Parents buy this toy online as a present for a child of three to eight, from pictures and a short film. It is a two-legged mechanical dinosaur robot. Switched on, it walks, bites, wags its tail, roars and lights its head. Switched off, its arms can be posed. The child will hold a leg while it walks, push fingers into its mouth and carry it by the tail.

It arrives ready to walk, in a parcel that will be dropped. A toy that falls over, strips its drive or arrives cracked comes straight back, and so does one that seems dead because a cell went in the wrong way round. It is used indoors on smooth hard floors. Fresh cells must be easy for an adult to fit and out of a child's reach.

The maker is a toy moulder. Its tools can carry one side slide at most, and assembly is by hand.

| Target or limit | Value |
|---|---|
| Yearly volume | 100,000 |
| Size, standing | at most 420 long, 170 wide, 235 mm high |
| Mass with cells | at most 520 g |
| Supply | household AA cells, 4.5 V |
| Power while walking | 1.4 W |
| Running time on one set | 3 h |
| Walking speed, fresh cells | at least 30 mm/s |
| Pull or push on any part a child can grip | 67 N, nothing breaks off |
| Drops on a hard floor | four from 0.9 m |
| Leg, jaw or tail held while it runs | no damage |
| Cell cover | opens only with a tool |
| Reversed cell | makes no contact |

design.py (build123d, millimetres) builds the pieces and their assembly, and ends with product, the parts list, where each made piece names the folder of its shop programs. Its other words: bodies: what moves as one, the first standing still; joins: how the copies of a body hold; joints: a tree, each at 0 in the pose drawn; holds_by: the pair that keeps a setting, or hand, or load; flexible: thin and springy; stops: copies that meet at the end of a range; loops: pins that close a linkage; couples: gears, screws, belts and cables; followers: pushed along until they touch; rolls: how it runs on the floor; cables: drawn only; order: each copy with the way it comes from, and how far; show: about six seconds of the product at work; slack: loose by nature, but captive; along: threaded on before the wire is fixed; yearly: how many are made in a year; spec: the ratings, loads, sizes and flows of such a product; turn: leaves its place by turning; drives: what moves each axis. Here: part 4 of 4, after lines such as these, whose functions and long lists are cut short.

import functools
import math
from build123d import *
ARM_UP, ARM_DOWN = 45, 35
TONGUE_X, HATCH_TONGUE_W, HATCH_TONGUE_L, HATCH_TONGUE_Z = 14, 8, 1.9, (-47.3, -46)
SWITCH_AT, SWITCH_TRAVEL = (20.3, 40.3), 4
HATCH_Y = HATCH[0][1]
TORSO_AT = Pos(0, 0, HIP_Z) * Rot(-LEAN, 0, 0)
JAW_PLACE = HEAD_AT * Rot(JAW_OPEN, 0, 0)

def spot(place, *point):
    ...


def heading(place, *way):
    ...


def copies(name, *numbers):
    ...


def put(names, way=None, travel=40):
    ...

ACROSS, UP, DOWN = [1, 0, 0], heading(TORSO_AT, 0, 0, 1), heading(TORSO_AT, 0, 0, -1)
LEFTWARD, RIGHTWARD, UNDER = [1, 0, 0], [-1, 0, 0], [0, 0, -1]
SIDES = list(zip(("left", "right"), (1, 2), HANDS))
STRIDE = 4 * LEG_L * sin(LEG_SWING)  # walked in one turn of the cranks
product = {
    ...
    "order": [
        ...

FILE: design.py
        # Torso and right cheek lie on their side in one nest, so that the jaw stands on its peg; the lamp pair is plugged in before the left cheek goes on.
        put("@right cheek", RIGHTWARD, 60),
        {"group": "jaw", "steps": [put("Lower jaw-1"), put("Tongue-1", heading(JAW_PLACE, 0, 0, 1), 20)]},
        {"put": ["@jaw"], "path": [[8, 0, 0], heading(JAW_PLACE, 0, -70, -25)]},
        put("@left cheek", LEFTWARD, 60),
        put(copies("Head screw", 1, 2, 3), RIGHTWARD, 60),
        put("Tail root lower-1", DOWN),
        put("Tail root upper-1", UP),
        put("Tail screw-1", UP),
        put("Tail tip left-1", LEFTWARD),
        put("Tail tip right-1", RIGHTWARD),

        put(copies("Tail screw", 2, 3, 4), RIGHTWARD),
        # The right leg comes first, as both feet are pinned from the left. The feet are then filled with the toy on its back.
        *(step for side, k, hand in SIDES[::-1] for step in (
            *(put(names, [hand, 0, 0], 30) for names in (f"Leg inner {side}-1", f"Level link-{k}", [*copies("Hip screw", 2 * k - 1, 2 * k), f"Crank screw-{k}"],
                                                        f"Leg outer {side}-1", copies("Leg screw", 3 * k - 2, 3 * k - 1, 3 * k), f"Dome-{k + 2}")),
            put(f"Foot-{k}", UNDER, 30),
            put(copies("Ankle pin", 2 * k - 1, 2 * k), LEFTWARD),
            put(f"Toes-{k}", UNDER),
            *(step for j in (2 * k - 1, 2 * k) for step in (
                {"group": f"roller {j}", "steps": [put(f"Ratchet roller-{j}"), put(f"Tyre-{j}", RIGHTWARD, 25), put(f"Roller axle-{j}", LEFTWARD, 30),
                                                   put(f"Pawl-{j}", [0, 1, 1], 10)]},  # the pawl is only laid in with its roller
                put(f"@roller {j}", UNDER, 20))),
            put(f"Sole-{k}", UNDER, 25),
            put(copies("Sole screw", 2 * k - 1, 2 * k), UNDER, 15))),
        put(copies("Cell", 1, 2, 3), DOWN, 25),
        {"put": ["Battery hatch-1"], "turn": {"at": spot(TORSO_AT, 0, HATCH_Y, HATCH_TONGUE_Z[0] - 3), "axis": ACROSS, "angle": -10},
         "path": [heading(TORSO_AT, 0, 1.3, -0.45), heading(TORSO_AT, 0, 3, -15)]},
        put("Hatch screw-1", DOWN, 15),  # wound once through the hatch's narrow hole, it stays in the hatch
    ],
    "show": [
        {"move": {"switch": -SWITCH_TRAVEL, "left shoulder": ARM_DOWN, "right shoulder": ARM_DOWN}, "seconds": 0.6},
        {"move": {"left shoulder": -ARM_UP, "right shoulder": -ARM_UP / 3}, "seconds": 0.8},
        {"move": {"switch": 0}, "light": True, "seconds": 0.3},
        {"move": {"crank": 720, "roll": 2 * STRIDE, "tail tip": 6}, "light": True, "seconds": 2.4, "steady": True},
        {"move": {"crank": 1440, "roll": 4 * STRIDE, "tail tip": 0}, "light": True, "seconds": 2.4, "steady": True},
    ],
    "spec": {"size": [None, 153, 212], "grams": 460, "volts": 4.5, "watts": 1.4, "run_hours": 3, "use": "toy"},  # the mass, with cells, is an estimate
}
